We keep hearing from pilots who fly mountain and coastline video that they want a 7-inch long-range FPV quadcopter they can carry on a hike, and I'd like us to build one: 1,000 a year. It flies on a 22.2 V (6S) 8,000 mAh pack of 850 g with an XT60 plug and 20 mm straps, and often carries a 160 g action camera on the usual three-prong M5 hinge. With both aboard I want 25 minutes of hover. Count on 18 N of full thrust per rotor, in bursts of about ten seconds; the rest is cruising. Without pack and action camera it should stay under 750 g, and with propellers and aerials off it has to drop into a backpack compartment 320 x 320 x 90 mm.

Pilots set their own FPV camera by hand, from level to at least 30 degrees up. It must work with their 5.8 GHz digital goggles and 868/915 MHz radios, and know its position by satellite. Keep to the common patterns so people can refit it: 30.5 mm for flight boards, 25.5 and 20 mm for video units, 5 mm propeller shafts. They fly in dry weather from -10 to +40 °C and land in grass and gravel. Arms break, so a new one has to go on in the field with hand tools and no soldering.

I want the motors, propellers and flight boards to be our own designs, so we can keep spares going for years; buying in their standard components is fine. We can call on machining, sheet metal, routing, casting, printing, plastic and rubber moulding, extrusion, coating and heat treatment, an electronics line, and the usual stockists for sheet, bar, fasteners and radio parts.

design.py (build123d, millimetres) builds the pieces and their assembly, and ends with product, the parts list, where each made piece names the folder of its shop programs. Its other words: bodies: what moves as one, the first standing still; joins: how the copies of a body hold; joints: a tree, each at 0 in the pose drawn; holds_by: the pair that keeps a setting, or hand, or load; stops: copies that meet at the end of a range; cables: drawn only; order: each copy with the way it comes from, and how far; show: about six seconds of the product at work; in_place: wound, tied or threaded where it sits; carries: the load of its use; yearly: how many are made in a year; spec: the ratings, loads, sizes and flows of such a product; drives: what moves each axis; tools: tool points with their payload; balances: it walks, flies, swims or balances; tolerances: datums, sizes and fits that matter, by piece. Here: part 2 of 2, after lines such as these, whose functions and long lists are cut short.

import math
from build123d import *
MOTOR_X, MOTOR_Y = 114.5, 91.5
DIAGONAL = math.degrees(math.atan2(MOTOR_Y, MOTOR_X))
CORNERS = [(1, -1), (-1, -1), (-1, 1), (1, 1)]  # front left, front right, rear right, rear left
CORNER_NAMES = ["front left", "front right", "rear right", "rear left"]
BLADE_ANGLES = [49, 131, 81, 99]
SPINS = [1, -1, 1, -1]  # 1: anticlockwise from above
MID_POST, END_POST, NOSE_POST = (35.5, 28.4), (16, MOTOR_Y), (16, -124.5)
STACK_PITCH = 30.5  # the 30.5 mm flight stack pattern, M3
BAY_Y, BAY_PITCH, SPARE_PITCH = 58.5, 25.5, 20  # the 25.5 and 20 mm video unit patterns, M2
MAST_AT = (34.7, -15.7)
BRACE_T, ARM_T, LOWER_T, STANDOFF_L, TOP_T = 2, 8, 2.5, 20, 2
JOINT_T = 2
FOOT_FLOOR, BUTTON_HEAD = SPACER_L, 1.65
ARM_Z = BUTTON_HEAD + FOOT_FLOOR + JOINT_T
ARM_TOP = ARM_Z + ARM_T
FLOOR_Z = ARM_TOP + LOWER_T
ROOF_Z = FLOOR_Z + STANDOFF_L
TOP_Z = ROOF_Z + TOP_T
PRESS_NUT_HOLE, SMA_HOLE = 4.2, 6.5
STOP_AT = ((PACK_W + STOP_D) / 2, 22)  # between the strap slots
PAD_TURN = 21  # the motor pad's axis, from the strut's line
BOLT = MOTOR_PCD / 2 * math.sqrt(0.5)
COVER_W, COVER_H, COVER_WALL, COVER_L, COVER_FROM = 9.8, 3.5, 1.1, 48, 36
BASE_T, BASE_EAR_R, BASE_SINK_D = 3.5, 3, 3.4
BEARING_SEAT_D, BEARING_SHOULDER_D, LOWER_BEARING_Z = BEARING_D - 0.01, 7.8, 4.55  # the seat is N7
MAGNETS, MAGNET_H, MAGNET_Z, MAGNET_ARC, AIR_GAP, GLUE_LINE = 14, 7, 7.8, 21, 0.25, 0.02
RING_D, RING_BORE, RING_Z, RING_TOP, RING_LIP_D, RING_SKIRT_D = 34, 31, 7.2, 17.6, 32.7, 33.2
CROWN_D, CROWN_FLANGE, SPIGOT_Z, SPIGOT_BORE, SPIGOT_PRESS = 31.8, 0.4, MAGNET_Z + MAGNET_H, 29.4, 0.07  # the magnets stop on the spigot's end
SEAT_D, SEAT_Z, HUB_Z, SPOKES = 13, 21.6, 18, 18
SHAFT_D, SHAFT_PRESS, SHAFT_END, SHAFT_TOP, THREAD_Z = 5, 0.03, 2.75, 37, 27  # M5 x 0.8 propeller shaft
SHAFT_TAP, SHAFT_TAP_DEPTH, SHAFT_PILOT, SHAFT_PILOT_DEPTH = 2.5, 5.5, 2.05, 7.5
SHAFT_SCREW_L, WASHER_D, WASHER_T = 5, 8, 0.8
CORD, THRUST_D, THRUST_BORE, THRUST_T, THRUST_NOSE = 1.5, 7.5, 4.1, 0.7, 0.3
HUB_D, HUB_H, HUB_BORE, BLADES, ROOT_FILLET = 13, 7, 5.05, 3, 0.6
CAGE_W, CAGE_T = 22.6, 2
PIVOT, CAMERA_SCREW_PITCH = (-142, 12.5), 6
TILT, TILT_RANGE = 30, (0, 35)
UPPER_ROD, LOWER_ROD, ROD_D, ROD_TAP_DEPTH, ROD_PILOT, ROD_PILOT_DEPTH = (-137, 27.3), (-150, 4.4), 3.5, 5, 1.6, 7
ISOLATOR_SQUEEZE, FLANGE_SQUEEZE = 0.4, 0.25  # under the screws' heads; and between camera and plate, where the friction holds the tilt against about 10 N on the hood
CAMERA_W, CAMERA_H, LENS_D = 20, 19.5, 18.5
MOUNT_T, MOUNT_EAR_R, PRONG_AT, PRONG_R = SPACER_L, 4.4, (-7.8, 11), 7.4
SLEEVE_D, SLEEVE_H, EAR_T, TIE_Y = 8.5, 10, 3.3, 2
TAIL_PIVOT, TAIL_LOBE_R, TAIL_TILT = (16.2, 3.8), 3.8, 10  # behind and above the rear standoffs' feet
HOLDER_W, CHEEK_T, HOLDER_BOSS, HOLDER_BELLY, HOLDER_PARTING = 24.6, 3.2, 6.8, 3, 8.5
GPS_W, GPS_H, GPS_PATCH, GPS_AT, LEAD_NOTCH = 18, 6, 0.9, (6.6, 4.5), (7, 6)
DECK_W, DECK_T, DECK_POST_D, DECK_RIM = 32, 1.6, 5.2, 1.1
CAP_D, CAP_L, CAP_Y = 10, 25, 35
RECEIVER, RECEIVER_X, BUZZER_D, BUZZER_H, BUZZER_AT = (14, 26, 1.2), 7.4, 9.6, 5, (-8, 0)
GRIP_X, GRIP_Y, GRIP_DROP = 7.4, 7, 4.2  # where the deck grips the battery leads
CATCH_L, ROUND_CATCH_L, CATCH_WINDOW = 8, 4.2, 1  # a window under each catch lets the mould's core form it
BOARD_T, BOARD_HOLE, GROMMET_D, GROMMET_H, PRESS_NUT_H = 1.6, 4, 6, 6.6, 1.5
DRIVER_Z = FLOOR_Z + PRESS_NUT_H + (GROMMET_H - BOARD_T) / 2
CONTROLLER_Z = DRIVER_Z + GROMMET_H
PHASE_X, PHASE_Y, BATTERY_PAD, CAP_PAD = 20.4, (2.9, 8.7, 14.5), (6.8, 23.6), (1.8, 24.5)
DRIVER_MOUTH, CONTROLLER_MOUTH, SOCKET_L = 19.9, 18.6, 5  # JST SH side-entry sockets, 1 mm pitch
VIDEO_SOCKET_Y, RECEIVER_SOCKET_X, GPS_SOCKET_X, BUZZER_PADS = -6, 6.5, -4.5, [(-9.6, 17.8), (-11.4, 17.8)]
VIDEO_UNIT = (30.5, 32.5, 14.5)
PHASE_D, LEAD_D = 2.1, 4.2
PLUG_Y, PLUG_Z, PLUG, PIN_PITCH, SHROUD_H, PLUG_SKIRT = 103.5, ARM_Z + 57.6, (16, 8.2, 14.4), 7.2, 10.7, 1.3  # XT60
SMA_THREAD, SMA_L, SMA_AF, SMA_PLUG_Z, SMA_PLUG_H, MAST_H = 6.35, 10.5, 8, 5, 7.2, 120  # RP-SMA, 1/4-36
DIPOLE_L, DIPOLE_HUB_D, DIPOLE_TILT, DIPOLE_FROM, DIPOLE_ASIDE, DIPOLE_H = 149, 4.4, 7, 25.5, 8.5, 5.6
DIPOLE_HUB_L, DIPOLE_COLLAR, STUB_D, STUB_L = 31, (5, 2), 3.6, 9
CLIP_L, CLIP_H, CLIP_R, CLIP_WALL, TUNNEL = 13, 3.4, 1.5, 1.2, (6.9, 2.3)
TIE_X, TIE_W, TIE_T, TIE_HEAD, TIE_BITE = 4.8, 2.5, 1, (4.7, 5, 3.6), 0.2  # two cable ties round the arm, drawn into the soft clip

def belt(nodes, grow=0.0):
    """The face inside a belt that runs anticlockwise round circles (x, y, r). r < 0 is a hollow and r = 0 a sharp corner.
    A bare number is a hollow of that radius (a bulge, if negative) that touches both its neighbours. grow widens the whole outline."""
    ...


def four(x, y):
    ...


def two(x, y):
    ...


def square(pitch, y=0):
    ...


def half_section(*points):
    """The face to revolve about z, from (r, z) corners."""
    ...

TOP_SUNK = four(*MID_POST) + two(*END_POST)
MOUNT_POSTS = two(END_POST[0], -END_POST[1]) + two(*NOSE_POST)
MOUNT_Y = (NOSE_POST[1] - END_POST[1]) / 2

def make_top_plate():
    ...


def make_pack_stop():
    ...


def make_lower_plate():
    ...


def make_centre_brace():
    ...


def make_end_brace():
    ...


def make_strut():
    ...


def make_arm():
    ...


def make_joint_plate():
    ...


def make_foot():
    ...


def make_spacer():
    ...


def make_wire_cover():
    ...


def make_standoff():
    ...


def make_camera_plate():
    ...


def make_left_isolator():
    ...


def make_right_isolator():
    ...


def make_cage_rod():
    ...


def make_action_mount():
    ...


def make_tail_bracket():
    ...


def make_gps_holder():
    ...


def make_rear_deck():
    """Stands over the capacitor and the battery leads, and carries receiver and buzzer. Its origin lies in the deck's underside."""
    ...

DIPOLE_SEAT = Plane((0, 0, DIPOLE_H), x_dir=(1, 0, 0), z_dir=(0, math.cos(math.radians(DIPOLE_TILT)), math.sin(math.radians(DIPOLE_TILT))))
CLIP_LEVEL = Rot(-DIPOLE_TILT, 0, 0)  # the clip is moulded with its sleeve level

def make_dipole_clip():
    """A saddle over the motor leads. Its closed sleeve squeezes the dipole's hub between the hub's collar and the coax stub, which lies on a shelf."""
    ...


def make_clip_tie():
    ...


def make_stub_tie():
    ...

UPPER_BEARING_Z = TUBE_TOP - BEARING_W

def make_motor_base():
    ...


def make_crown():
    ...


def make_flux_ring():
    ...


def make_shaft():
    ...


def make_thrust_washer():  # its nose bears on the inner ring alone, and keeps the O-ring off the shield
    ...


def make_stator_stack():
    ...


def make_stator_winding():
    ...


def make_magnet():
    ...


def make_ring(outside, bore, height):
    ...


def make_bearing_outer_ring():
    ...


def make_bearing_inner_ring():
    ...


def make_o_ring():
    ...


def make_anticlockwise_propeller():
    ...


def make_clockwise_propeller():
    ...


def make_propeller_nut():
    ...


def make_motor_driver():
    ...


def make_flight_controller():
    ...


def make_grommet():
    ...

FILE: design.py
def make_video_unit():
    w, l, h = VIDEO_UNIT
    with BuildPart() as unit:
        with BuildSketch():
            RectangleRounded(w, l, 2)
        extrude(amount=h)
        chamfer(unit.faces().sort_by(Axis.Z)[-1].edges(), 0.6)
        for plane, out in ((Plane.YZ, w / 2), (Plane.YZ, -w / 2), (Plane.XZ, l / 2)):
            with BuildSketch(plane.offset(out)), Locations((0, h / 2)), GridLocations(3.6, 5.5, 6, 2):
                Rectangle(5.2, 1.1, rotation=50)  # louvres
            extrude(amount=0.8, both=True, mode=Mode.SUBTRACT)
        with BuildSketch(Plane.XY.offset(h)), GridLocations(3.4, 12, 6, 2):
            Rectangle(9, 1.2, rotation=60)
        extrude(amount=-0.8, mode=Mode.SUBTRACT)
        with Locations(*square(BAY_PITCH)):
            Cylinder(1, 8, mode=Mode.SUBTRACT)
    return unit.part


LENS_PLANE = Plane.XZ.shift_origin((0, 0, CAMERA_SCREW_PITCH / 2))  # looks forward along the optical axis


def make_camera():
    with BuildPart() as camera:
        with BuildSketch(LENS_PLANE.offset(-8)):
            RectangleRounded(CAMERA_W, CAMERA_H, 2.5)
        extrude(amount=11)
        chamfer(camera.faces().sort_by(Axis.Y)[-1].edges(), 1)
        with Locations(LENS_PLANE):
            add(Solid.revolve(half_section((0, 3), (7.5, 3), (7.5, 5.5), (LENS_D / 2, 6.5), (LENS_D / 2, 12.4), (LENS_D / 2 - 0.9, 12.4), (LENS_D / 2 - 1.6, 9.2), (6.8, 9.2), (6.8, 9), (0, 9)), 360, Axis.Z))
        with BuildSketch(Plane.XY), Locations(*two(10, -11)):
            Trapezoid(12.5, 3, 70)  # the hood is cut back at the sides, to two petals
        extrude(amount=LENS_D, both=True, mode=Mode.SUBTRACT)
        with Locations(*[(x, 0, z) for x in (-CAMERA_W / 2, CAMERA_W / 2) for z in (0, CAMERA_SCREW_PITCH)]):
            Cylinder(1, 8, rotation=(0, 90, 0), mode=Mode.SUBTRACT)
    return camera.part


def make_lens():
    with BuildPart() as lens:
        with BuildSketch(Plane.XY):
            with BuildLine():
                Polyline((0, -11), (0, -9), (6.8, -9), (6.8, -9.6))
                TangentArc((0, -11), (6.8, -9.6), tangent=(1, 0))
            make_face()
        revolve(axis=Axis.Y)
    return lens.part


def make_sma_socket():
    with BuildPart() as socket:
        with BuildSketch():
            RegularPolygon(SMA_AF / 2, 6, major_radius=False)
        extrude(amount=-2)
        revolve(half_section((0, -9), (1.6, -9), (2.2, -5), (2.2, -1), (SMA_THREAD / 2, -1), (SMA_THREAD / 2, SMA_L - 0.4), (SMA_THREAD / 2 - 0.4, SMA_L), (0, SMA_L)), Axis.Z)
    return socket.part


def make_sma_nut():
    with BuildPart() as nut:
        with BuildSketch():
            RegularPolygon(SMA_AF / 2, 6, major_radius=False)
        extrude(amount=2.4)
        Cylinder(5, 0.6, align=(Align.CENTER, Align.CENTER, Align.MIN))
        Hole(SMA_THREAD / 2)
    return nut.part


def make_mast_plug():
    top = SMA_PLUG_Z + SMA_PLUG_H
    with BuildPart() as plug:
        with BuildSketch(Plane.XY.offset(SMA_PLUG_Z)):
            RegularPolygon(SMA_AF / 2, 6, major_radius=False)
        extrude(amount=SMA_PLUG_H)
        revolve(half_section((0, SMA_PLUG_Z), (4, SMA_PLUG_Z), (4.7, SMA_PLUG_Z + 0.5), (4.7, top - 0.5), (4, top), (0, top)), Axis.Z, mode=Mode.INTERSECT)
        Cylinder(SMA_THREAD / 2, 2 * SMA_L, mode=Mode.SUBTRACT)
    return plug.part


def make_mast():
    foot = SMA_PLUG_Z + SMA_PLUG_H
    with BuildPart() as mast:
        revolve(half_section((0, foot), (3.2, foot), (3.2, 21.5), (2.8, 22), (2.8, 25.5), (2.4, 26), (2.3, 31.5), (1.75, 32), (1.75, MAST_H - 16.5), (3.6, MAST_H - 14.5), (6.8, MAST_H - 14.5), (5.7, MAST_H), (0, MAST_H)), Axis.Z)
        fillet(mast.edges().filter_by(GeomType.CIRCLE).filter_by(lambda e: e.radius > 5), 1.2)
    return mast.part


def make_dipole():
    tip, hub, (collar_d, collar_l) = -DIPOLE_L / 2, -DIPOLE_HUB_L / 2, DIPOLE_COLLAR
    half = [(0, tip), (1.2, tip), (1.8, tip + 0.8), (1.8, tip + 12), (0.6, tip + 13), (0.6, hub), (DIPOLE_HUB_D / 2 - 0.2, hub), (collar_d / 2, hub + 0.8), (collar_d / 2, hub + collar_l), (DIPOLE_HUB_D / 2, hub + collar_l)]
    with BuildPart() as dipole:
        revolve(half_section(*half, *[(r, -z) for r, z in half[::-1]]), Axis.Z)
        with BuildSketch(Plane.YZ):
            Circle(STUB_D / 2)
        extrude(amount=-STUB_L)  # the coax leaves here
        chamfer(dipole.faces().sort_by(Axis.X)[0].edges(), 0.8)
        extrude(half_section((0, 0), (-3.4, 0), (-2, hub + collar_l + 0.5), (0, hub + collar_l + 0.5)), amount=0.8, both=True)  # a web stiffens the overhung end
    return dipole.part


def plug_section(width, depth):
    w, d = width / 2, depth / 2
    return belt([(w - 0.6, 0.6 - d, 0.6), (w - 0.6, d - 0.6, 0.6), (2.6 - w, d - 0.6, 0.6), (0.6 - w, d - 2.6, 0.6), (0.6 - w, 2.6 - d, 0.6), (2.6 - w, 0.6 - d, 0.6)])


def plug_skirts():
    """The body's two broad walls run down to a point over the shroud."""
    w, d, _ = PLUG
    point = half_section((1.2 - w / 2, 0), (0, -PLUG_SKIRT), (w / 2 - 1.2, 0))
    return [extrude(Pos(0, s * (d / 2 - 0.4)) * point, amount=0.4, both=True) for s in (1, -1)]


def make_plug_body():
    (w, d, h), skirts = PLUG, plug_skirts()
    with BuildPart() as body:
        with BuildSketch():
            RectangleRounded(w, d, 1.2)
        extrude(amount=h)
        with BuildSketch(Plane.XY.offset(1)):
            RectangleRounded(w + 1, d - 3, 0.5)  # finger ridges
        extrude(amount=1.2)
        add(skirts)
        with Locations((0, -d / 2, 3.5)):
            Box(10, 0.8, 3.4, mode=Mode.SUBTRACT)
        extrude(plug_section(w - 2, d - 2).moved(Pos(0, 0, h)), amount=-8, mode=Mode.SUBTRACT)
        with Locations(*two(PIN_PITCH / 2, 0)):
            Hole(1.75)
    return body.part


def make_plug_pin():
    with BuildPart() as pin:
        revolve(half_section((0, 0), (1.75, 0), (1.75, PLUG[2] - 1.8), (1.2, PLUG[2] - 1), (0.7, PLUG[2] - 1), (0.7, PLUG[2] - 5), (0, PLUG[2] - 5)), Axis.Z)
    return pin.part


def make_plug_shroud():
    skirts = plug_skirts()
    with BuildPart() as shroud:
        with BuildSketch():
            RectangleRounded(PLUG[0] - 0.8, PLUG[1] - 0.4, 2)
        extrude(amount=-SHROUD_H, taper=6)
        add(skirts, mode=Mode.SUBTRACT)
        with Locations(*two(PIN_PITCH / 2, 0)):
            Hole(LEAD_D / 2 + 0.1)
    return shroud.part


def make_capacitor():
    with BuildPart() as can:
        r = CAP_D / 2
        revolve(half_section((0, 0), (r - 0.5, 0), (r, 0.5), (r, 2), (r - 0.5, 2.6), (r, 3.2), (r, CAP_L - 0.5), (r - 0.5, CAP_L), (0, CAP_L)), Axis.Z)
    return can.part


def make_receiver():
    w, l, t = RECEIVER
    with BuildPart() as board:
        with BuildSketch():
            RectangleRounded(w, l, 1)
        extrude(amount=t)
        with BuildSketch(Plane.XY.offset(t)):
            with Locations((0, -3), (0, 5)):
                Rectangle(6, 6)
            with Locations((4, -10)):
                Circle(1.2)  # aerial socket
        extrude(amount=1.2)
    return board.part


def make_buzzer():
    with BuildPart() as buzzer:
        revolve(half_section((0, 0), (BUZZER_D / 2, 0), (BUZZER_D / 2, BUZZER_H - 0.1), (BUZZER_D / 2 - 0.1, BUZZER_H), (1, BUZZER_H), (1, 3.5), (0, 3.5)), Axis.Z)
    return buzzer.part


def make_gps():
    with BuildPart() as module:
        with BuildSketch():
            RectangleRounded(GPS_W, GPS_W, 1)
        extrude(amount=GPS_H - GPS_PATCH)
        with BuildSketch(Plane.XY.offset(GPS_H - GPS_PATCH)):
            Rectangle(GPS_W - 3, GPS_W - 3)  # the patch aerial
            Circle(3, mode=Mode.SUBTRACT)
            Circle(1.3)
        extrude(amount=GPS_PATCH)
    return module.part


# ---- standard parts ----
def make_screw(d, length, head, key, depth):
    """head: the (r, z) corners of the head, from the shank to the top."""
    with BuildPart() as screw:
        revolve(half_section((0, -length), (d * 0.38, -length), (d / 2, d * 0.12 - length), *head, (0, head[-1][1])), Axis.Z)
        with BuildSketch(Plane.XY.offset(head[-1][1])):
            if key:
                RegularPolygon(key / 2, 6, major_radius=False)
            else:
                Rectangle(d, 0.5)
                Rectangle(0.5, d)
        extrude(amount=-depth, mode=Mode.SUBTRACT)
    return screw.part


def make_button_screw(d, length):
    r, h, key = {3: (2.85, BUTTON_HEAD, 2), 2.5: (2.35, 1.4, 1.5)}[d]
    return make_screw(d, length, [(d / 2, 0), (r, 0), (r, 0.15 * h), (0.9 * r, 0.45 * h), (0.7 * r, 0.78 * h), (0.45 * r, h)], key, 0.65 * h)


def make_sunk_screw(length):
    return make_screw(3, length, [(1.5, -1.86), (3.36, 0)], 2, 1.1)


def make_pan_screw(d, length):
    r, h = {2: (2, 1.6), 2.2: (2.1, 1.8)}[d]
    return make_screw(d, length, [(d / 2, 0), (r, 0), (r, 0.5 * h), (0.85 * r, 0.8 * h), (0.6 * r, h)], 0, 1)


def make_nut():
    with BuildPart() as nut:
        with BuildSketch():
            RegularPolygon(2.75, 6, major_radius=False)
        extrude(amount=2.4)
        revolve(half_section((0, 2.4), (2.6, 2.4), (2.2, 4), (0, 4)), Axis.Z)  # holds the nylon ring
        Hole(1.5)
    return nut.part


def make_press_nut():
    with BuildPart() as nut:
        revolve(half_section((1.5, -0.9), (PRESS_NUT_HOLE / 2, -0.9), (PRESS_NUT_HOLE / 2, 0), (3.15, 0), (3.15, PRESS_NUT_H), (1.5, PRESS_NUT_H)), Axis.Z)
    return nut.part


# ---- places ----
def outward(corner, angle):
    """The angle from x that lies so far from the strut's line at that corner."""
    return math.degrees(math.atan2(corner[1] * math.sin(math.radians(angle)), corner[0] * math.cos(math.radians(angle))))


def at_motor(corner, z, angle):
    return Pos(corner[0] * MOTOR_X, corner[1] * MOTOR_Y, z) * Rot(0, 0, outward(corner, angle))


def laid(corner, angle):
    """An arm or strut: those of two corners lie the other side up."""
    return at_motor(corner, ARM_Z, angle) if corner[0] == corner[1] else at_motor(corner, ARM_TOP, angle) * Rot(180, 0, 0)


def point(place, x=0, y=0, z=0):
    return [round(v, 3) for v in (place * Pos(x, y, z)).position]


UNDER = Rot(180, 0, 0)
MOTORS = [at_motor(c, ARM_TOP, PAD_TURN) for c in CORNERS]
ROTORS = [Pos(sx * MOTOR_X, sy * MOTOR_Y, ARM_TOP) * Rot(0, 0, a) for (sx, sy), a in zip(CORNERS, BLADE_ANGLES)]
THROUGH_POSTS = four(*MID_POST) + four(*END_POST)
POSTS = THROUGH_POSTS + two(*NOSE_POST)
SPACERS = [at_motor(c, BUTTON_HEAD, PAD_TURN) * Pos(x, y, 0) for c in CORNERS for x, y in four(BOLT, BOLT)] + [Pos(x, y, TOP_Z + MOUNT_T) * UNDER for x, y in MOUNT_POSTS]
CAGE = Pos(0, PIVOT[0], FLOOR_Z + PIVOT[1])
CAMERA = CAGE * Rot(-TILT, 0, 0)
SIDEWAYS = Plane.YZ.location
HOLDER = Pos(0, END_POST[1] + TAIL_PIVOT[0], FLOOR_Z + TAIL_PIVOT[1]) * Rot(-TAIL_TILT, 0, 0)
DECK = Pos(0, BAY_Y, FLOOR_Z + CAP_D)
CLIP = at_motor(CORNERS[0], ARM_TOP, DIAGONAL) * Pos(-DIPOLE_FROM, 0, 0)
DIPOLE = CLIP * DIPOLE_SEAT.location * Pos(0, 0, -DIPOLE_ASIDE)
PLUG_AT = Pos(0, PLUG_Y, PLUG_Z)


def from_side(place, x):
    """A screw that goes in along x, with its head at x."""
    return place * Pos(x, 0, 0) * Rot(0, math.copysign(90, x), 0)


if __name__ == "__main__":
    arm, strut, end_brace, joint_plate, foot, cover, standoff = make_arm(), make_strut(), make_end_brace(), make_joint_plate(), make_foot(), make_wire_cover(), make_standoff()
    base, stack, winding, crown, flux_ring, magnet, shaft = make_motor_base(), make_stator_stack(), make_stator_winding(), make_crown(), make_flux_ring(), make_magnet(), make_shaft()
    outer_ring, inner_ring, washer, o_ring = make_bearing_outer_ring(), make_bearing_inner_ring(), make_ring(WASHER_D, 2.7, WASHER_T), make_o_ring()
    anticlockwise, clockwise, propeller_nut = make_anticlockwise_propeller(), make_clockwise_propeller(), make_propeller_nut()
    camera_plate, rod, grommet, nut, press_nut, pin = make_camera_plate(), make_cage_rod(), make_grommet(), make_nut(), make_press_nut(), make_plug_pin()
    socket, socket_nut, mast_plug, mast = make_sma_socket(), make_sma_nut(), make_mast_plug(), make_mast()
    m3x10, m3x16, m3x22, shaft_screw = *(make_button_screw(3, n) for n in (10, 16, 22)), make_button_screw(SHAFT_TAP, SHAFT_SCREW_L)
    sunk8, sunk20, m2x6, m2x5, tapping = make_sunk_screw(8), make_sunk_screw(20), make_pan_screw(2, 6), make_pan_screw(2, 5), make_pan_screw(2.2, 9.5)
    spacer, thrust_washer, pack_stop, cheek = make_spacer(), make_thrust_washer(), make_pack_stop(), CAGE_W / 2 + CAGE_T
    assembly = Compound(children=[
        Pos(0, 0, ARM_TOP) * make_lower_plate(),  # Lower plate-1
        Pos(0, 0, ROOF_Z) * make_top_plate(),  # Top plate-1
        Pos(0, 0, ARM_Z) * UNDER * make_centre_brace(),  # Centre brace-1
        *[Pos(0, y, ARM_Z) * UNDER * end_brace for y in (-MOTOR_Y, MOTOR_Y)],  # End brace
        *[laid(c, DIAGONAL) * arm for c in CORNERS],  # Arm
        *[laid(c, 0) * strut for c in CORNERS],  # Strut
        *[at_motor(c, ARM_Z - JOINT_T, PAD_TURN) * joint_plate for c in CORNERS],  # Joint plate
        *[at_motor(c, BUTTON_HEAD, PAD_TURN) * foot for c in CORNERS],  # Foot
        *[at_motor(c, ARM_TOP, DIAGONAL) * Pos(-COVER_FROM - COVER_L, 0, 0) * cover for c in CORNERS],  # Wire cover
        *[Pos(x, y, FLOOR_Z) * standoff for x, y in POSTS],  # Standoff
        *[Pos(x, y, ARM_Z - BRACE_T + 0.04) * UNDER * sunk20 for x, y in THROUGH_POSTS],  # Brace screw
        *[Pos(x, y, ARM_TOP) * UNDER * m3x10 for x, y in two(*NOSE_POST)],  # Nose screw
        *[Pos(x, y, TOP_Z - 0.04) * sunk8 for x, y in TOP_SUNK],  # Top screw
        *[Pos(x, y, TOP_Z) * pack_stop for x, y in four(*STOP_AT)],  # Pack stop
        *[Pos(x, y, ROOF_Z) * UNDER * tapping for x, y in four(*STOP_AT)],  # Stop screw
        Pos(0, MOUNT_Y, TOP_Z) * make_action_mount(),  # Action mount-1
        *[Pos(x, y, TOP_Z + MOUNT_T) * m3x10 for x, y in MOUNT_POSTS],  # Mount screw
        *[at_motor(c, BUTTON_HEAD, PAD_TURN) * Pos(x, y, 0) * UNDER * m3x16 for c in CORNERS for x, y in four(BOLT, BOLT)],  # Motor screw
        *[place * spacer for place in SPACERS],  # Spacer
        *[m * base for m in MOTORS],  # Motor base
        *[m * stack for m in MOTORS],  # Stator stack
        *[m * winding for m in MOTORS],  # Stator winding
        *[m * Pos(0, 0, z) * outer_ring for m in MOTORS for z in (LOWER_BEARING_Z, UPPER_BEARING_Z)],  # Bearing outer ring
        *[m * Pos(0, 0, z) * inner_ring for m in ROTORS for z in (LOWER_BEARING_Z, UPPER_BEARING_Z)],  # Bearing inner ring
        *[m * shaft for m in ROTORS],  # Shaft
        *[m * crown for m in ROTORS],  # Crown
        *[m * flux_ring for m in ROTORS],  # Flux ring
        *[m * Rot(0, 0, k * 360 / MAGNETS - MAGNET_ARC / 2) * magnet for m in ROTORS for k in range(MAGNETS)],  # Magnet
        *[m * Pos(0, 0, LOWER_BEARING_Z - THRUST_T) * thrust_washer for m in ROTORS],  # Thrust washer
        *[m * Pos(0, 0, (SHAFT_END + LOWER_BEARING_Z - THRUST_T) / 2) * o_ring for m in ROTORS],  # Shaft O-ring
        *[m * Pos(0, 0, SHAFT_END - WASHER_T) * washer for m in ROTORS],  # Shaft washer
        *[m * Pos(0, 0, SHAFT_END - WASHER_T) * UNDER * shaft_screw for m in ROTORS],  # Shaft screw
        *[m * Pos(0, 0, SEAT_Z) * anticlockwise for m in ROTORS[::2]],  # Anticlockwise propeller
        *[m * Pos(0, 0, SEAT_Z) * clockwise for m in ROTORS[1::2]],  # Clockwise propeller
        *[m * Pos(0, 0, SEAT_Z + HUB_H) * propeller_nut for m in ROTORS],  # Propeller nut
        *[CAGE * Pos(x, 0, 0) * SIDEWAYS * camera_plate for x in (CAGE_W / 2, -cheek)],  # Camera plate
        CAGE * Pos(CAGE_W / 2, 0, 0) * SIDEWAYS * make_left_isolator(),  # Left isolator-1
        CAGE * Pos(-CAGE_W / 2, 0, 0) * SIDEWAYS * make_right_isolator(),  # Right isolator-1
        *[Pos(-CAGE_W / 2, y, FLOOR_Z + z) * SIDEWAYS * rod for y, z in (UPPER_ROD, LOWER_ROD)],  # Cage rod
        *[from_side(Pos(0, y, FLOOR_Z + z), x) * m2x6 for x in (cheek, -cheek) for y, z in (UPPER_ROD, LOWER_ROD)],  # Cage screw
        CAMERA * make_camera(),  # Camera-1
        CAMERA * Pos(0, 0, CAMERA_SCREW_PITCH / 2) * make_lens(),  # Camera lens-1
        *[from_side(CAMERA * Pos(0, 0, z), x) * m2x6 for x in (cheek - ISOLATOR_SQUEEZE, ISOLATOR_SQUEEZE - cheek) for z in (0, CAMERA_SCREW_PITCH)],  # Camera screw
        Pos(0, -BAY_Y, FLOOR_Z) * make_video_unit(),  # Video unit-1
        *[Pos(x, y, ARM_TOP) * UNDER * m2x5 for x, y in square(BAY_PITCH, -BAY_Y)],  # Video screw
        *[Pos(x, y, FLOOR_Z) * press_nut for x, y in square(STACK_PITCH)],  # Press nut
        *[Pos(x, y, ARM_TOP) * UNDER * m3x22 for x, y in square(STACK_PITCH)],  # Stack screw
        Pos(0, 0, DRIVER_Z) * make_motor_driver(),  # Motor driver-1
        Pos(0, 0, CONTROLLER_Z) * make_flight_controller(),  # Flight controller-1
        *[Pos(x, y, z) * grommet for z in (DRIVER_Z, CONTROLLER_Z) for x, y in square(STACK_PITCH)],  # Grommet
        *[Pos(x, y, FLOOR_Z + PRESS_NUT_H + 2 * GROMMET_H) * nut for x, y in square(STACK_PITCH)],  # Stack nut
        Pos(0, CAP_Y, FLOOR_Z + CAP_D / 2) * Rot(-90, 0, 0) * make_capacitor(),  # Capacitor-1
        DECK * make_rear_deck(),  # Rear deck-1
        *[Pos(x, y, ARM_TOP) * UNDER * tapping for x, y in square(BAY_PITCH, BAY_Y)],  # Deck screw
        DECK * Pos(RECEIVER_X, 0, DECK_T) * make_receiver(),  # Receiver-1
        DECK * Pos(*BUZZER_AT, DECK_T) * make_buzzer(),  # Buzzer-1
        Pos(0, END_POST[1], FLOOR_Z) * make_tail_bracket(),  # Tail bracket-1
        HOLDER * make_gps_holder(),  # GPS holder-1
        HOLDER * Pos(0, *GPS_AT) * make_gps(),  # GPS module-1
        *[from_side(HOLDER, s * (HOLDER_W / 2 + EAR_T)) * tapping for s in (1, -1)],  # Tail screw
        *[Pos(x, y, ROOF_Z) * socket for x, y in two(*MAST_AT)],  # Aerial socket
        *[Pos(x, y, TOP_Z) * socket_nut for x, y in two(*MAST_AT)],  # Socket nut
        *[Pos(x, y, ROOF_Z) * mast_plug for x, y in two(*MAST_AT)],  # Mast plug
        *[Pos(x, y, ROOF_Z) * mast for x, y in two(*MAST_AT)],  # Mast
        CLIP * CLIP_LEVEL.inverse() * make_dipole_clip(),  # Dipole clip-1
        DIPOLE * make_dipole(),  # Dipole-1
        CLIP * Pos(TIE_X, 0, 0) * make_clip_tie(),  # Clip tie-1
        CLIP * Pos(-TIE_X, 0, 0) * make_stub_tie(),  # Stub tie-1
        PLUG_AT * make_plug_body(),  # Power plug-1
        *[PLUG_AT * Pos(x, y, 0) * pin for x, y in two(PIN_PITCH / 2, 0)],  # Plug pin
        PLUG_AT * make_plug_shroud(),  # Plug shroud-1
    ])

# ---- wiring ----
# Battery rail: a 6S pack on the XT60 plug, 22.2 V (25.2 V full), by two 12 AWG leads to the driver's tab; the capacitor and a suppressor bridge that tab. Hovering takes about 10 A.
# The driver carries all four motors' rated 20 A at once. The plug bears 60 A steadily and 180 A in bursts, so full throttle is for seconds, as on all such aircraft.
# This rail has no fuse: the driver cuts its gates at 170 A, and the controller watches the pack's voltage and current, and warns by buzzer and video.
# After ten seconds of full throttle the controller brings the current down to 60 A, or sooner and lower if the driver gets hot, but never below what hovering takes.
# Motors: each has one channel of the driver and three 18 AWG leads. Comparators find the back-EMF's zero crossings against a star point, and the driver brakes electrically: there is no encoder and no brake.
# Harness, eight ways, driver to controller: battery behind a 1.5 A fuse, ground, four throttle signals, current, telemetry. Its 1 A contacts carry 0.75 A, and just under 1 A from a spent pack.
# All three step-down converters bear 60 V, and so the surges of braking. Each limits its own current: a short on the video rail leaves controller and receiver alive.
# 5 V rail: a 2 A converter on the controller, of which receiver (UART 2), GPS (UART 4), buzzer and the 3.3 V regulator (0.5 A: processor, gyro, barometer, memory) draw 0.35 A.
# 12 V rail: a 1.5 A converter on the controller, for the video unit's 1.2 A, with UART 1 on a six-way plug. The unit has a coaxial bundle to the camera, and a pigtail to each mast. Receiver: a coax to the dipole.
# The thin leads end in keyed JST SH plugs, which aren't drawn
# Stop: there is no switch. The radio disarms all four channels through receiver and controller, and pulling the plug cuts everything.
def lead(d, finish, *stations, sx=1, sy=1):
    """stations: (x, y, z, direction), on the frame unless a body is named after them."""
    return {"d": d, "finish": finish, "through": [[body[0] if body else "frame", [sx * x, sy * y, z], [sx * way[0], sy * way[1], way[2]]] for x, y, z, way, *body in stations]}

def phase_lead(corner, k):
    pad, bar, side = at_motor((1, 1), ARM_TOP, PAD_TURN), at_motor((1, 1), ARM_TOP, DIAGONAL), (k - 1) * (PHASE_D + 0.1)
    inward = lambda angle, rise=0: (-math.cos(math.radians(angle)), -math.sin(math.radians(angle)), rise)
    lying, pad_z = PHASE_D / 2 + 0.05, DRIVER_Z + BOARD_T + PHASE_D / 2
    bend = lambda angle, z, rise: (MID_POST[0] + 2 - (11 + side) * math.sin(math.radians(angle)), MID_POST[1] - 3.5 + (11 + side) * math.cos(math.radians(angle)), z, inward(angle, rise))
    return lead(PHASE_D, "black rubber", (*point(pad, -8, side, 5.1), inward(PAD_TURN + 10, -0.25)),
                (*point(bar, CLIP_L / 2 - DIPOLE_FROM, side, lying + 0.1), inward(DIAGONAL, -0.02)), (*point(bar, -COVER_FROM + 5, side, lying), inward(DIAGONAL)),
                (*point(bar, -COVER_FROM - COVER_L + 1, side, lying), inward(DIAGONAL)), bend(15, FLOOR_Z + lying + 0.7, 0.12), bend(80, FLOOR_Z + 4, 0.35),
                (PHASE_X, PHASE_Y[k], pad_z, inward(*[(20, 0), (30, -0.1), (55, -0.3)][k])), sx=corner[0], sy=corner[1])


def battery_lead(sx, finish):
    pad_z, gripped = DRIVER_Z + BOARD_T + LEAD_D / 2, FLOOR_Z + CAP_D - GRIP_DROP
    return lead(LEAD_D, finish, (*BATTERY_PAD, pad_z, (0.1, 1, 0)), (GRIP_X, 44, gripped - 0.3, (0, 1, -0.05)), (GRIP_X, BAY_Y + GRIP_Y, gripped, (0, 1, 0)), (4, 86, FLOOR_Z + 10, (-0.08, 1, 0.15)),
                (PIN_PITCH / 2, PLUG_Y - 4.6, FLOOR_Z + 16.2, (0, 1, 1)), (PIN_PITCH / 2, PLUG_Y, FLOOR_Z + 27.5, (0, 0, 1)), (PIN_PITCH / 2, PLUG_Y, PLUG_Z, (0, 0, 1)), sx=sx)


def harness_lead(x, finish):
    r, turns = GROMMET_H / 2, [k * math.pi / 4 for k in range(5)]
    loop = [(x, round(-DRIVER_MOUTH - r * math.sin(a), 3), round(PLUG_HIGH - r - r * math.cos(a), 3), (0, -math.cos(a), math.sin(a))) for a in turns]
    return lead(0.8, finish, *loop, (x, -CONTROLLER_MOUTH, PLUG_HIGH, (0, 1, 0)))


def buzzer_lead(k, finish):
    aside = ROUND_CATCH_L / 2 + 1 + 0.9 * k  # it passes beside the deck's catch
    return lead(0.8, finish, (*BUZZER_PADS[k], CONTROLLER_Z + BOARD_T + 0.4, (0, 1, 0.3)), (BUZZER_PADS[k][0], 35, ROOF_Z - 3, (0, 1, 0)),
                (*point(DECK * Pos(*BUZZER_AT, DECK_T), -aside, -math.sqrt(BUZZER_D ** 2 / 4 - aside ** 2), 3.2), (0, 1, 0)))


PLUG_HIGH = CONTROLLER_Z + BOARD_T + 1.5  # the middle of the controller's sockets
DECK_TOP = FLOOR_Z + CAP_D + DECK_T
cables = [
    *[phase_lead(c, k) for c in CORNERS for k in range(3)],
    battery_lead(1, "red plastic"), battery_lead(-1, "black rubber"),
    *[lead(1, finish, (2.5, CAP_Y, FLOOR_Z + CAP_D / 2, (0, -1, 0)), (*CAP_PAD, DRIVER_Z + BOARD_T + 0.65, (0, -1, 0)), sx=sx) for sx, finish in ((1, "red plastic"), (-1, "black rubber"))],
    *[harness_lead(k - 3.5, finish) for k, finish in enumerate(["red plastic", "black rubber", *["white plastic"] * 4, "yellow plastic", "blue plastic"])],
    *[lead(0.8, finish, (-CONTROLLER_MOUTH, VIDEO_SOCKET_Y + k - 2.5, PLUG_HIGH, (-1, 0, 0)), (-22.5 - k * 0.9, k - 14, PLUG_HIGH, (0, -1, 0)), (-20 - k * 0.9, -27, PLUG_HIGH - 1, (0.4, -1, -0.2)), (-5 - k, 16.25 - BAY_Y, FLOOR_Z + 8, (0, -1, 0)))
      for k, finish in enumerate(["grey plastic", "white plastic", *["black rubber"] * 2, *["red plastic"] * 2])],
    lead(1.6, "black rubber", (0, -16.25 - BAY_Y, FLOOR_Z + 10, (0, -1, 0)), (5, -95, FLOOR_Z + 15, (0.2, -1, 0)), (5, -114, FLOOR_Z + 9, (-0.2, -1, -0.2)),
         (*point(CAMERA, 0, 8, 3), point(Rot(-TILT, 0, 0), 0, -1, 0), "camera")),
    *[lead(1.13, "black rubber", (*MAST_AT, ROOF_Z - 9, (0, 0, -1)), (MAST_AT[0] - 3.3, MAST_AT[1] - 5, FLOOR_Z + 5.5, (-0.55, -0.83, 0)), (24, -30, FLOOR_Z + 9, (-0.7, -0.7, 0.3)),
           (12, 16.25 - BAY_Y, FLOOR_Z + 12, (-0.2, -1, 0)), sx=sx) for sx in (1, -1)],
    *[lead(0.8, finish, (RECEIVER_SOCKET_X + 1.5 - k, CONTROLLER_MOUTH, PLUG_HIGH, (0, 1, 0)), (8 - k, 37, DECK_TOP + 4.5, (0, 1, 0)), (8 - k, BAY_Y - 9.5, DECK_TOP + RECEIVER[2] + 0.4, (0, 1, -0.5)))
      for k, finish in enumerate(["red plastic", "black rubber", "white plastic", "yellow plastic"])],
    *[lead(0.8, finish, (GPS_SOCKET_X + 1.5 - k, CONTROLLER_MOUTH, PLUG_HIGH, (0, 1, 0)), (1.5 - k, 42, ROOF_Z - 2, (0, 1, 0)), (1.5 - k, 72, ROOF_Z - 2, (0, 1, 0)), (1.5 - k, 90, FLOOR_Z + 10.5, (0, 1, -0.1)),
           (*point(HOLDER, 1.5 - k, GPS_AT[0] - GPS_W / 2, GPS_AT[1] + 2), point(Rot(-TAIL_TILT, 0, 0), 0, 1, 0))) for k, finish in enumerate(["red plastic", "black rubber", "white plastic", "yellow plastic"])],
    buzzer_lead(0, "red plastic"), buzzer_lead(1, "black rubber"),
    lead(1.1, "black rubber", (*point(DIPOLE, -STUB_L), point(Rot(0, 0, -DIAGONAL), -1)), (42, -43, FLOOR_Z + 2.5, (-0.82, 0.55, 0.08)), (24, -28, ROOF_Z - 6, (-0.7, 0.6, 0.45)), (10.5, -17, ROOF_Z - 1.5, (-0.3, 1, 0)),
         (10, 20, ROOF_Z - 1.5, (0, 1, 0)), (11.4, 36, ROOF_Z - 3, (0, 1, -0.1)), (RECEIVER_X + 4, BAY_Y - 10, DECK_TOP + RECEIVER[2] + 1.7, (0, 1, -0.2))),
]


# ---- product ----
def made(folder, material, finish, **more):
    return {"folder": folder, "material": material, "finish": finish, **more}


def bought(name, material, finish, grams, **more):
    return {"bought": name, "material": material, "finish": finish, "grams": grams, **more}


def thread(male, d, pitch, start, end):
    return {"male": male, "d": d, "pitch": pitch, "from": list(start), "to": list(end)}


def copies(name, *numbers):
    """copies("Arm", 4) is all four; copies("Arm", 2, 3) is the second to the third."""
    return [f"{name}-{k}" for k in range(numbers[0] if len(numbers) > 1 else 1, numbers[-1] + 1)]


def put(names, way, travel):
    return {"put": [names] if isinstance(names, str) else names, "from": list(way), "travel": travel}


def magnets(n):
    return copies("Magnet", MAGNETS * (n - 1) + 1, MAGNETS * n)


def bearing(n):
    return [f"Bearing outer ring-{n}", f"Bearing inner ring-{n}"]


def propeller(n):
    return f"{'Anticlockwise' if SPINS[n - 1] > 0 else 'Clockwise'} propeller-{(n + 1) // 2}"


def motor_steps(n):
    """The magnets slide up their grooves, north and south in turn, as far as the crown. Once cured, the bell is balanced to G6.3 with putty inside the spigot"""
    return [{"group": f"bell {n}", "steps": [{"put": [f"Crown-{n}"]}, put(f"Shaft-{n}", DOWN, 25), put(f"Flux ring-{n}", DOWN, 25), put(magnets(n), DOWN, 15)]},
            {"group": f"motor {n}", "steps": [{"put": [f"Motor base-{n}"]}, put(bearing(2 * n - 1), DOWN, 12), put(bearing(2 * n), UP, 10), put([f"Stator stack-{n}", f"Stator winding-{n}"], UP, 15),
                                              put(f"@bell {n}", UP, 20), *[put(f"{name}-{n}", DOWN, 12) for name in ("Thrust washer", "Shaft O-ring", "Shaft washer", "Shaft screw")]]}]


def motor_joins(n):
    return [[f"Stator stack-{n}", f"Motor base-{n}", "glue"], [f"Crown-{n}", f"Flux ring-{n}", "press"], [f"Shaft-{n}", f"Crown-{n}", "press"],
            *[[f"Bearing outer ring-{k}", f"Motor base-{n}", "press"] for k in (2 * n - 1, 2 * n)], *[[m, f"Flux ring-{n}", "glue"] for m in magnets(n)], *[[s, f"Foot-{n}", "press"] for s in copies("Spacer", 4 * n - 3, 4 * n)],
            [f"Wire cover-{n}", f"Arm-{n}", "glue"]]  # the cover sits on adhesive tape and peels off


UP, DOWN, LEFT, RIGHT = (0, 0, 1), (0, 0, -1), (1, 0, 0), (-1, 0, 0)
ROTOR_NUMBERS = range(1, 5)
LAMINATE, PLATE_LOOK, ARM_LOOK, SOFT_LOOK = "phenolic laminate", "#5e5e60 plastic", "#3e3e40 plastic", "#2c2c2e plastic"
SCREW_LOOK = "#7c7c7e steel"
LOCKED = [*[(f"Shaft screw-{n}", f"Shaft-{n}") for n in ROTOR_NUMBERS], *[(f"Motor screw-{k + 1}", f"Motor base-{k // 4 + 1}") for k in range(16)],
          *[(screw, f"Standoff-{POSTS.index(post) + 1}") for name, posts in (("Brace screw", THROUGH_POSTS), ("Nose screw", two(*NOSE_POST)), ("Top screw", TOP_SUNK), ("Mount screw", MOUNT_POSTS))
            for screw, post in zip(copies(name, len(posts)), posts)],
          *[pair for k in range(4) for pair in ((f"Cage screw-{k + 1}", f"Cage rod-{k % 2 + 1}"), (f"Camera screw-{k + 1}", "Camera-1"), (f"Video screw-{k + 1}", "Video unit-1"),
                                                (f"Stack screw-{k + 1}", f"Press nut-{k + 1}"))]]
STATOR, TIE_UNIT = "wound stator 2806.5, 12 teeth, 1300 KV, 25.2 V 40 A", "cable tie 2.5 x 100, nylon, 80 N"
CAMERA_UNIT, MAST_UNIT, SOCKET_UNIT, PLUG_UNIT = "digital FPV camera 20 mm, 155 degree lens", "5.8 GHz LHCP aerial 115 mm, RP-SMA", "RP-SMA bulkhead socket in a black sleeve, with pigtail", "XT60H battery plug, male, 60 A"

product = {
    "name": "7-inch long-range FPV quadcopter",
    "yearly": 1000,
    "pieces": {
        "Lower plate": made("lower_plate", LAMINATE, ARM_LOOK),
        "Top plate": made("top_plate", LAMINATE, PLATE_LOOK),
        "Centre brace": made("centre_brace", LAMINATE, ARM_LOOK),
        "End brace": made("end_brace", LAMINATE, ARM_LOOK),
        "Arm": made("arm", LAMINATE, ARM_LOOK),
        "Strut": made("strut", LAMINATE, ARM_LOOK),
        "Joint plate": made("joint_plate", LAMINATE, ARM_LOOK),
        "Camera plate": made("camera_plate", LAMINATE, ARM_LOOK),
        "Foot": made("foot", "TPU", SOFT_LOOK),
        "Action mount": made("action_mount", "TPU", SOFT_LOOK),
        "Tail bracket": made("tail_bracket", "TPU", SOFT_LOOK),
        "GPS holder": made("gps_holder", "TPU", SOFT_LOOK),
        "Rear deck": made("rear_deck", "TPU", SOFT_LOOK),
        "Dipole clip": made("dipole_clip", "TPU", SOFT_LOOK),
        "Pack stop": made("pack_stop", "TPU", SOFT_LOOK),
        "Left isolator": made("left_isolator", "silicone", "black rubber"),
        "Right isolator": made("right_isolator", "silicone", "black rubber"),
        "Wire cover": made("wire_cover", "ASA", ARM_LOOK),
        "Standoff": made("standoff", "aluminium 6061-T6", "black anodised", threads=[thread(False, 3, 0.5, (0, 0, 0), (0, 0, STANDOFF_L))]),
        "Spacer": made("spacer", "aluminium 7075-T6", "aluminium"),
        "Cage rod": made("cage_rod", "aluminium 6061-T6", "black anodised", threads=[thread(False, 2, 0.4, (0, 0, 0), (0, 0, ROD_TAP_DEPTH)), thread(False, 2, 0.4, (0, 0, CAGE_W), (0, 0, CAGE_W - ROD_TAP_DEPTH))]),
        "Motor base": made("motor_base", "aluminium 7075-T6", "black anodised", threads=[thread(False, 3, 0.5, (x, y, 0), (x, y, BASE_T)) for x, y in four(BOLT, BOLT)]),
        "Crown": made("crown", "aluminium 7075-T6", "#8f2222 anodised"),
        "Flux ring": made("flux_ring", "mild steel S235", "#585b63 paint"),
        "Thrust washer": made("thrust_washer", "brass C360", "brass"),
        # Heat-treated as sold, to 900 MPa yield: the journal bears 4.8 N m
        "Shaft": made("shaft", "alloy steel 42CrMo4", "#c4c4c6 steel", threads=[thread(True, SHAFT_D, 0.8, (0, 0, SHAFT_TOP), (0, 0, THREAD_Z)), thread(False, SHAFT_TAP, 0.45, (0, 0, SHAFT_END), (0, 0, SHAFT_END + SHAFT_TAP_DEPTH))]),
        "Anticlockwise propeller": made("anticlockwise_propeller", "PA6-GF30", "#4e4e51 plastic"),
        "Clockwise propeller": made("clockwise_propeller", "PA6-GF30", "#4e4e51 plastic"),
        "Motor driver": made("motor_driver", "FR4", "green"),
        "Flight controller": made("flight_controller", "FR4", "green"),
        "Stator stack": bought(STATOR, "epoxy-coated silicon steel", "#3f7a22 paint", 14.5),
        "Stator winding": bought(STATOR, "copper", "copper", 9),
        "Magnet": bought("arc magnet N52SH, 30.9 x 28.5 x 7, 21 degrees, radially magnetised, in north and south pairs", "NdFeB", "nickel", 0.35),
        "Bearing outer ring": {"bought": "BEARING 684"},
        "Bearing inner ring": {"bought": "BEARING 684"},
        "Shaft O-ring": {"bought": "ORING 4x1.5"},
        "Shaft washer": bought("large washer DIN 9021 M2.5, 8 x 0.8", "steel", "zinc steel", 0.28),
        "Shaft screw": {"bought": "ISO7380 M2.5x5"},
        "Propeller nut": bought("flanged nylon-insert lock nut M5, aluminium", "aluminium", "#b03a38 anodised", 0.7, threads=[thread(False, SHAFT_D, 0.8, (0, 0, 0), (0, 0, 6.7))]),
        "Brace screw": {"bought": "ISO10642 M3x20", "finish": SCREW_LOOK},
        "Top screw": {"bought": "ISO10642 M3x8", "finish": SCREW_LOOK},
        "Nose screw": {"bought": "ISO7380 M3x10", "finish": SCREW_LOOK},
        "Mount screw": {"bought": "ISO7380 M3x10", "finish": SCREW_LOOK},
        "Motor screw": {"bought": "ISO7380 M3x16", "finish": SCREW_LOOK},
        "Stack screw": {"bought": "ISO7380 M3x22"},
        "Cage screw": {"bought": "ISO7045 M2x6", "finish": SCREW_LOOK},
        "Camera screw": {"bought": "ISO7045 M2x6", "finish": SCREW_LOOK},
        "Video screw": {"bought": "ISO7045 M2x5", "finish": SCREW_LOOK},
        "Deck screw": {"bought": "TAPPING 2.2x9.5", "finish": SCREW_LOOK},
        "Tail screw": {"bought": "TAPPING 2.2x9.5", "finish": SCREW_LOOK},
        "Stop screw": {"bought": "TAPPING 2.2x9.5", "finish": SCREW_LOOK},
        "Press nut": {"bought": "CLINCH M3"},
        "Stack nut": {"bought": "ISO10511 M3"},
        "Grommet": bought("silicone flight stack grommet M3 x 6.6, for a 4 mm hole", "silicone", "#b9b9b9 plastic", 0.12),
        "Camera": bought(CAMERA_UNIT, "aluminium", "#303032 plastic", 7.8, threads=[thread(False, 2, 0.4, (s * CAMERA_W / 2, 0, z), (s * (CAMERA_W / 2 - 4), 0, z)) for s in (1, -1) for z in (0, CAMERA_SCREW_PITCH)]),
        "Camera lens": bought(CAMERA_UNIT, "glass", "#3c3c44 plastic", 0.5),
        "Video unit": bought("digital video transmitter 5.8 GHz, 7.4 to 26.4 V, 14 W", "aluminium", "black anodised", 28, threads=[thread(False, 2, 0.4, (x, y, 0), (x, y, 4)) for x, y in square(BAY_PITCH)]),
        "Aerial socket": bought(SOCKET_UNIT, "brass", SOFT_LOOK, 4, threads=[thread(True, SMA_THREAD, 0.706, (0, 0, SMA_L), (0, 0, 0))]),
        "Socket nut": bought("SMA panel nut 1/4-36 with washer", "brass", "gold", 0.6, threads=[thread(False, SMA_THREAD, 0.706, (0, 0, 0), (0, 0, 2.4))]),
        "Mast plug": bought(MAST_UNIT, "brass", "gold", 2.5, threads=[thread(False, SMA_THREAD, 0.706, (0, 0, SMA_PLUG_Z), (0, 0, SMA_L))]),
        "Mast": bought(MAST_UNIT, "sheathed semi-rigid coax", SOFT_LOOK, 7),
        "Dipole": bought("868/915 MHz T dipole aerial", "sheathed wire", SOFT_LOOK, 3.4),
        "Clip tie": bought(TIE_UNIT, "PA66", "black plastic", 0.2, flexible=True),
        "Stub tie": bought(TIE_UNIT, "PA66", "black plastic", 0.2, flexible=True),
        "Receiver": bought("868/915 MHz control receiver, 5 V 0.1 A", "FR4", "#1f7a35 plastic", 2),
        "Buzzer": bought("magnetic buzzer 9.6 mm, 5 V 30 mA", "PBT", "black plastic", 0.8),
        "GPS module": bought("GNSS module 18 x 18, 5 V 30 mA", "ceramic and FR4", "#26262a plastic", 5),
        "Capacitor": bought("low-ESR electrolytic capacitor 1000 uF 35 V, 10 x 25", "aluminium", "black plastic", 3.2),
        "Power plug": bought(PLUG_UNIT, "PA6", "#f5a623 plastic", 1.6),
        "Plug pin": bought(PLUG_UNIT, "brass", "gold", 1.1),
        "Plug shroud": bought(PLUG_UNIT, "PA6", "#6b6b6d plastic", 0.7),
    },
    "bodies": {
        "frame": ["Lower plate-1"],
        **{f"{name} rotor": [*[f"{p}-{n}" for p in ("Shaft", "Crown", "Flux ring", "Thrust washer", "Shaft O-ring", "Shaft washer", "Shaft screw", "Propeller nut")], propeller(n), *magnets(n),
                             *copies("Bearing inner ring", 2 * n - 1, 2 * n)] for n, name in zip(ROTOR_NUMBERS, CORNER_NAMES)},
        "camera": ["Camera-1", "Camera lens-1", *copies("Camera screw", 4)],
    },
    "joins": [
        *[join for n in ROTOR_NUMBERS for join in motor_joins(n)],
        *[[n, "Lower plate-1", "press"] for n in copies("Press nut", 4)], *[[s, "Action mount-1", "press"] for s in copies("Spacer", 17, 20)],
        *[[screw, nut, "glue"] for screw, nut in LOCKED],  # medium thread locker, and weak on the top and mount screws, so that these turn before their standoffs do
        ["Left isolator-1", "Camera plate-1", "press"], ["Right isolator-1", "Camera plate-2", "press"],
        ["Tail bracket-1", "Standoff-7", "press"], ["Tail bracket-1", "Standoff-8", "press"], ["GPS module-1", "GPS holder-1", "snap"],
        ["Buzzer-1", "Rear deck-1", "snap"], ["Receiver-1", "Rear deck-1", "snap"], ["Capacitor-1", "Rear deck-1", "clamp"],
        ["Dipole-1", "Dipole clip-1", "press"], *[[tie, held, "tie"] for tie in ("Clip tie-1", "Stub tie-1") for held in ("Arm-1", "Dipole clip-1")], ["Stub tie-1", "Dipole-1", "tie"],
        ["Camera lens-1", "Camera-1", "glue"],  # cemented in by the camera's maker
    ],
    "joints": [
        *[{"name": name, "type": "hinge", "on": "frame", "moves": f"{name} rotor", "at": point(m), "axis": [0, 0, spin]} for name, m, spin in zip(CORNER_NAMES, MOTORS, SPINS)],
        {"name": "camera tilt", "type": "hinge", "on": "frame", "moves": "camera", "at": point(CAGE), "axis": [-1, 0, 0], "range": [a - TILT for a in TILT_RANGE], "holds_by": ["Camera screw-1", "Left isolator-1"]},
    ],
    "stops": [{"joint": "camera tilt", "at": a - TILT, "between": ["Camera screw-2", "Left isolator-1"]} for a in TILT_RANGE],
    # 1300 rpm/V is 0.0073 N m/A: 20 A steady, 40 A peak, 28,900 rpm without load at 22.2 V
    "drives": [{"joint": name, "by": [f"Stator stack-{n}", f"Flux ring-{n}"], "rated": 0.15, "peak": 0.29, "speed": 28900 * 6} for n, name in zip(ROTOR_NUMBERS, CORNER_NAMES)],
    "tools": [{"on": "Action mount-1", "at": [0, MOUNT_Y + PRONG_AT[0], TOP_Z + PRONG_AT[1]], "payload_kg": 0.16}],
    "balances": True,
    "carries": [{"on": ["Top plate-1"], "newtons": 8.5}],  # a 6S 8000 mAh pack
    # The bell's two press fits, each in an H7 bore: the spigot carries the motor's torque, also in frost, and the shaft's seat holds against the propeller nut's lock
    "tolerances": {"Crown": {"features": [{"at": [(RING_BORE + SPIGOT_PRESS) / 2, 0, (SPIGOT_Z + RING_TOP) / 2], "size": "js7"}]},
                   "Shaft": {"features": [{"at": [(SHAFT_D + SHAFT_PRESS) / 2, 0, (HUB_Z + SEAT_Z) / 2], "size": "js7"}]}},
    "cables": cables,
    "order": [
        *[step for n in ROTOR_NUMBERS for step in motor_steps(n)],
        *[{"group": f"foot {n}", "steps": [{"put": [f"Foot-{n}"]}, put(copies("Spacer", 4 * n - 3, 4 * n), DOWN, 6), put(f"Joint plate-{n}", UP, 15)]} for n in ROTOR_NUMBERS],
        {"group": "mount", "steps": [{"put": ["Action mount-1"]}, put(copies("Spacer", 17, 20), UP, 6)]},
        {"group": "driver", "steps": [{"put": ["Motor driver-1"]}, put(copies("Grommet", 4), UP, 8)]},
        {"group": "controller", "steps": [{"put": ["Flight controller-1"]}, put(copies("Grommet", 5, 8), UP, 8)]},
        {"group": "tail", "steps": [{"put": ["GPS holder-1"]}, put("GPS module-1", point(Rot(-TAIL_TILT, 0, 0), z=1), 12), put("Tail bracket-1", (0, -1, 0), 25), put("Tail screw-1", LEFT, 14), put("Tail screw-2", RIGHT, 14)]},
        {"group": "left cheek", "steps": [{"put": ["Camera plate-1"]}, put("Left isolator-1", RIGHT, 6)]},
        {"group": "right cheek", "steps": [{"put": ["Camera plate-2"]}, put("Right isolator-1", LEFT, 6)]},
        {"group": "cage", "steps": [{"put": ["Camera-1", "Camera lens-1"]}, put("@left cheek", LEFT, 10), put(copies("Camera screw", 2), LEFT, 10), put(copies("Cage rod", 2), RIGHT, 30), put(copies("Cage screw", 2), LEFT, 10),
                                    put("@right cheek", RIGHT, 10), put(copies("Camera screw", 3, 4) + copies("Cage screw", 3, 4), RIGHT, 10)]},
        {"group": "aerial", "steps": [{"put": ["Dipole clip-1"]}, put("Dipole-1", point(Rot(*DIPOLE.orientation), z=-1), DIPOLE_L / 2 + 5)]},
        {"group": "lid", "steps": [{"put": ["Top plate-1"]}, put(copies("Aerial socket", 2), DOWN, 15), put(copies("Socket nut", 2), UP, 12),
                                   put(copies("Pack stop", 4), UP, 12), put(copies("Stop screw", 4), DOWN, 14)]},
        {"put": ["Lower plate-1"]},
        put(copies("Press nut", 4), UP, 5), put(copies("Stack screw", 4), DOWN, 25), put("Video unit-1", UP, 20), put(copies("Video screw", 4), DOWN, 10),
        put(copies("Arm", 2), DOWN, 15), put(copies("Arm", 3, 4), DOWN, 15), put(copies("Strut", 4), DOWN, 15), put(["Centre brace-1", *copies("End brace", 2)], DOWN, 10),
        put(copies("Brace screw", 8) + copies("Nose screw", 2), DOWN, 25), put(copies("Standoff", 10), UP, 25),
        put([f"@motor {n}" for n in ROTOR_NUMBERS], UP, 20), put([f"@foot {n}" for n in ROTOR_NUMBERS], DOWN, 18), put(copies("Motor screw", 16), DOWN, 20),
        put("@tail", UP, 30),
        # Capacitor, leads and plug are soldered to the driver on the bench and go in with it; the deck is clipped onto the leads before it is screwed down
        put("@driver", UP, 25), put("Capacitor-1", UP, 15), put(["Power plug-1", *copies("Plug pin", 2), "Plug shroud-1"], UP, 30), put("Rear deck-1", UP, 20), put(copies("Deck screw", 4), DOWN, 14),
        put(copies("Wire cover", 4), UP, 10), put("@controller", UP, 20), put(copies("Stack nut", 4), UP, 10), put(["Receiver-1", "Buzzer-1"], UP, 15),
        put("@aerial", UP, 15), {"put": ["Clip tie-1", "Stub tie-1"], "in_place": "tied"}, put("@cage", UP, 30),
        put("@lid", UP, 30), put(copies("Top screw", 6), UP, 12), put("@mount", UP, 15), put(copies("Mount screw", 4), UP, 15),
        put(["Mast plug-1", "Mast-1"], UP, 15), put(["Mast plug-2", "Mast-2"], UP, 15),
        put([propeller(n) for n in ROTOR_NUMBERS], UP, 25), put(copies("Propeller nut", 4), UP, 12),
    ],
    "show": [
        {"move": {"camera tilt": -TILT}, "seconds": 0.8}, {"move": {"camera tilt": 0}, "seconds": 0.8},
        {"move": {name: 360 for name in CORNER_NAMES}, "seconds": 1.4}, {"move": {name: 2520 for name in CORNER_NAMES}, "seconds": 3, "steady": True},
    ],
    "spec": {"grams": 655, "volts": 22.2,
             "loads": [{"on": "Motor base-1", "newtons": 18, "way": list(UP)}]},  # a rotor's full thrust; the other three corners mirror this one
}
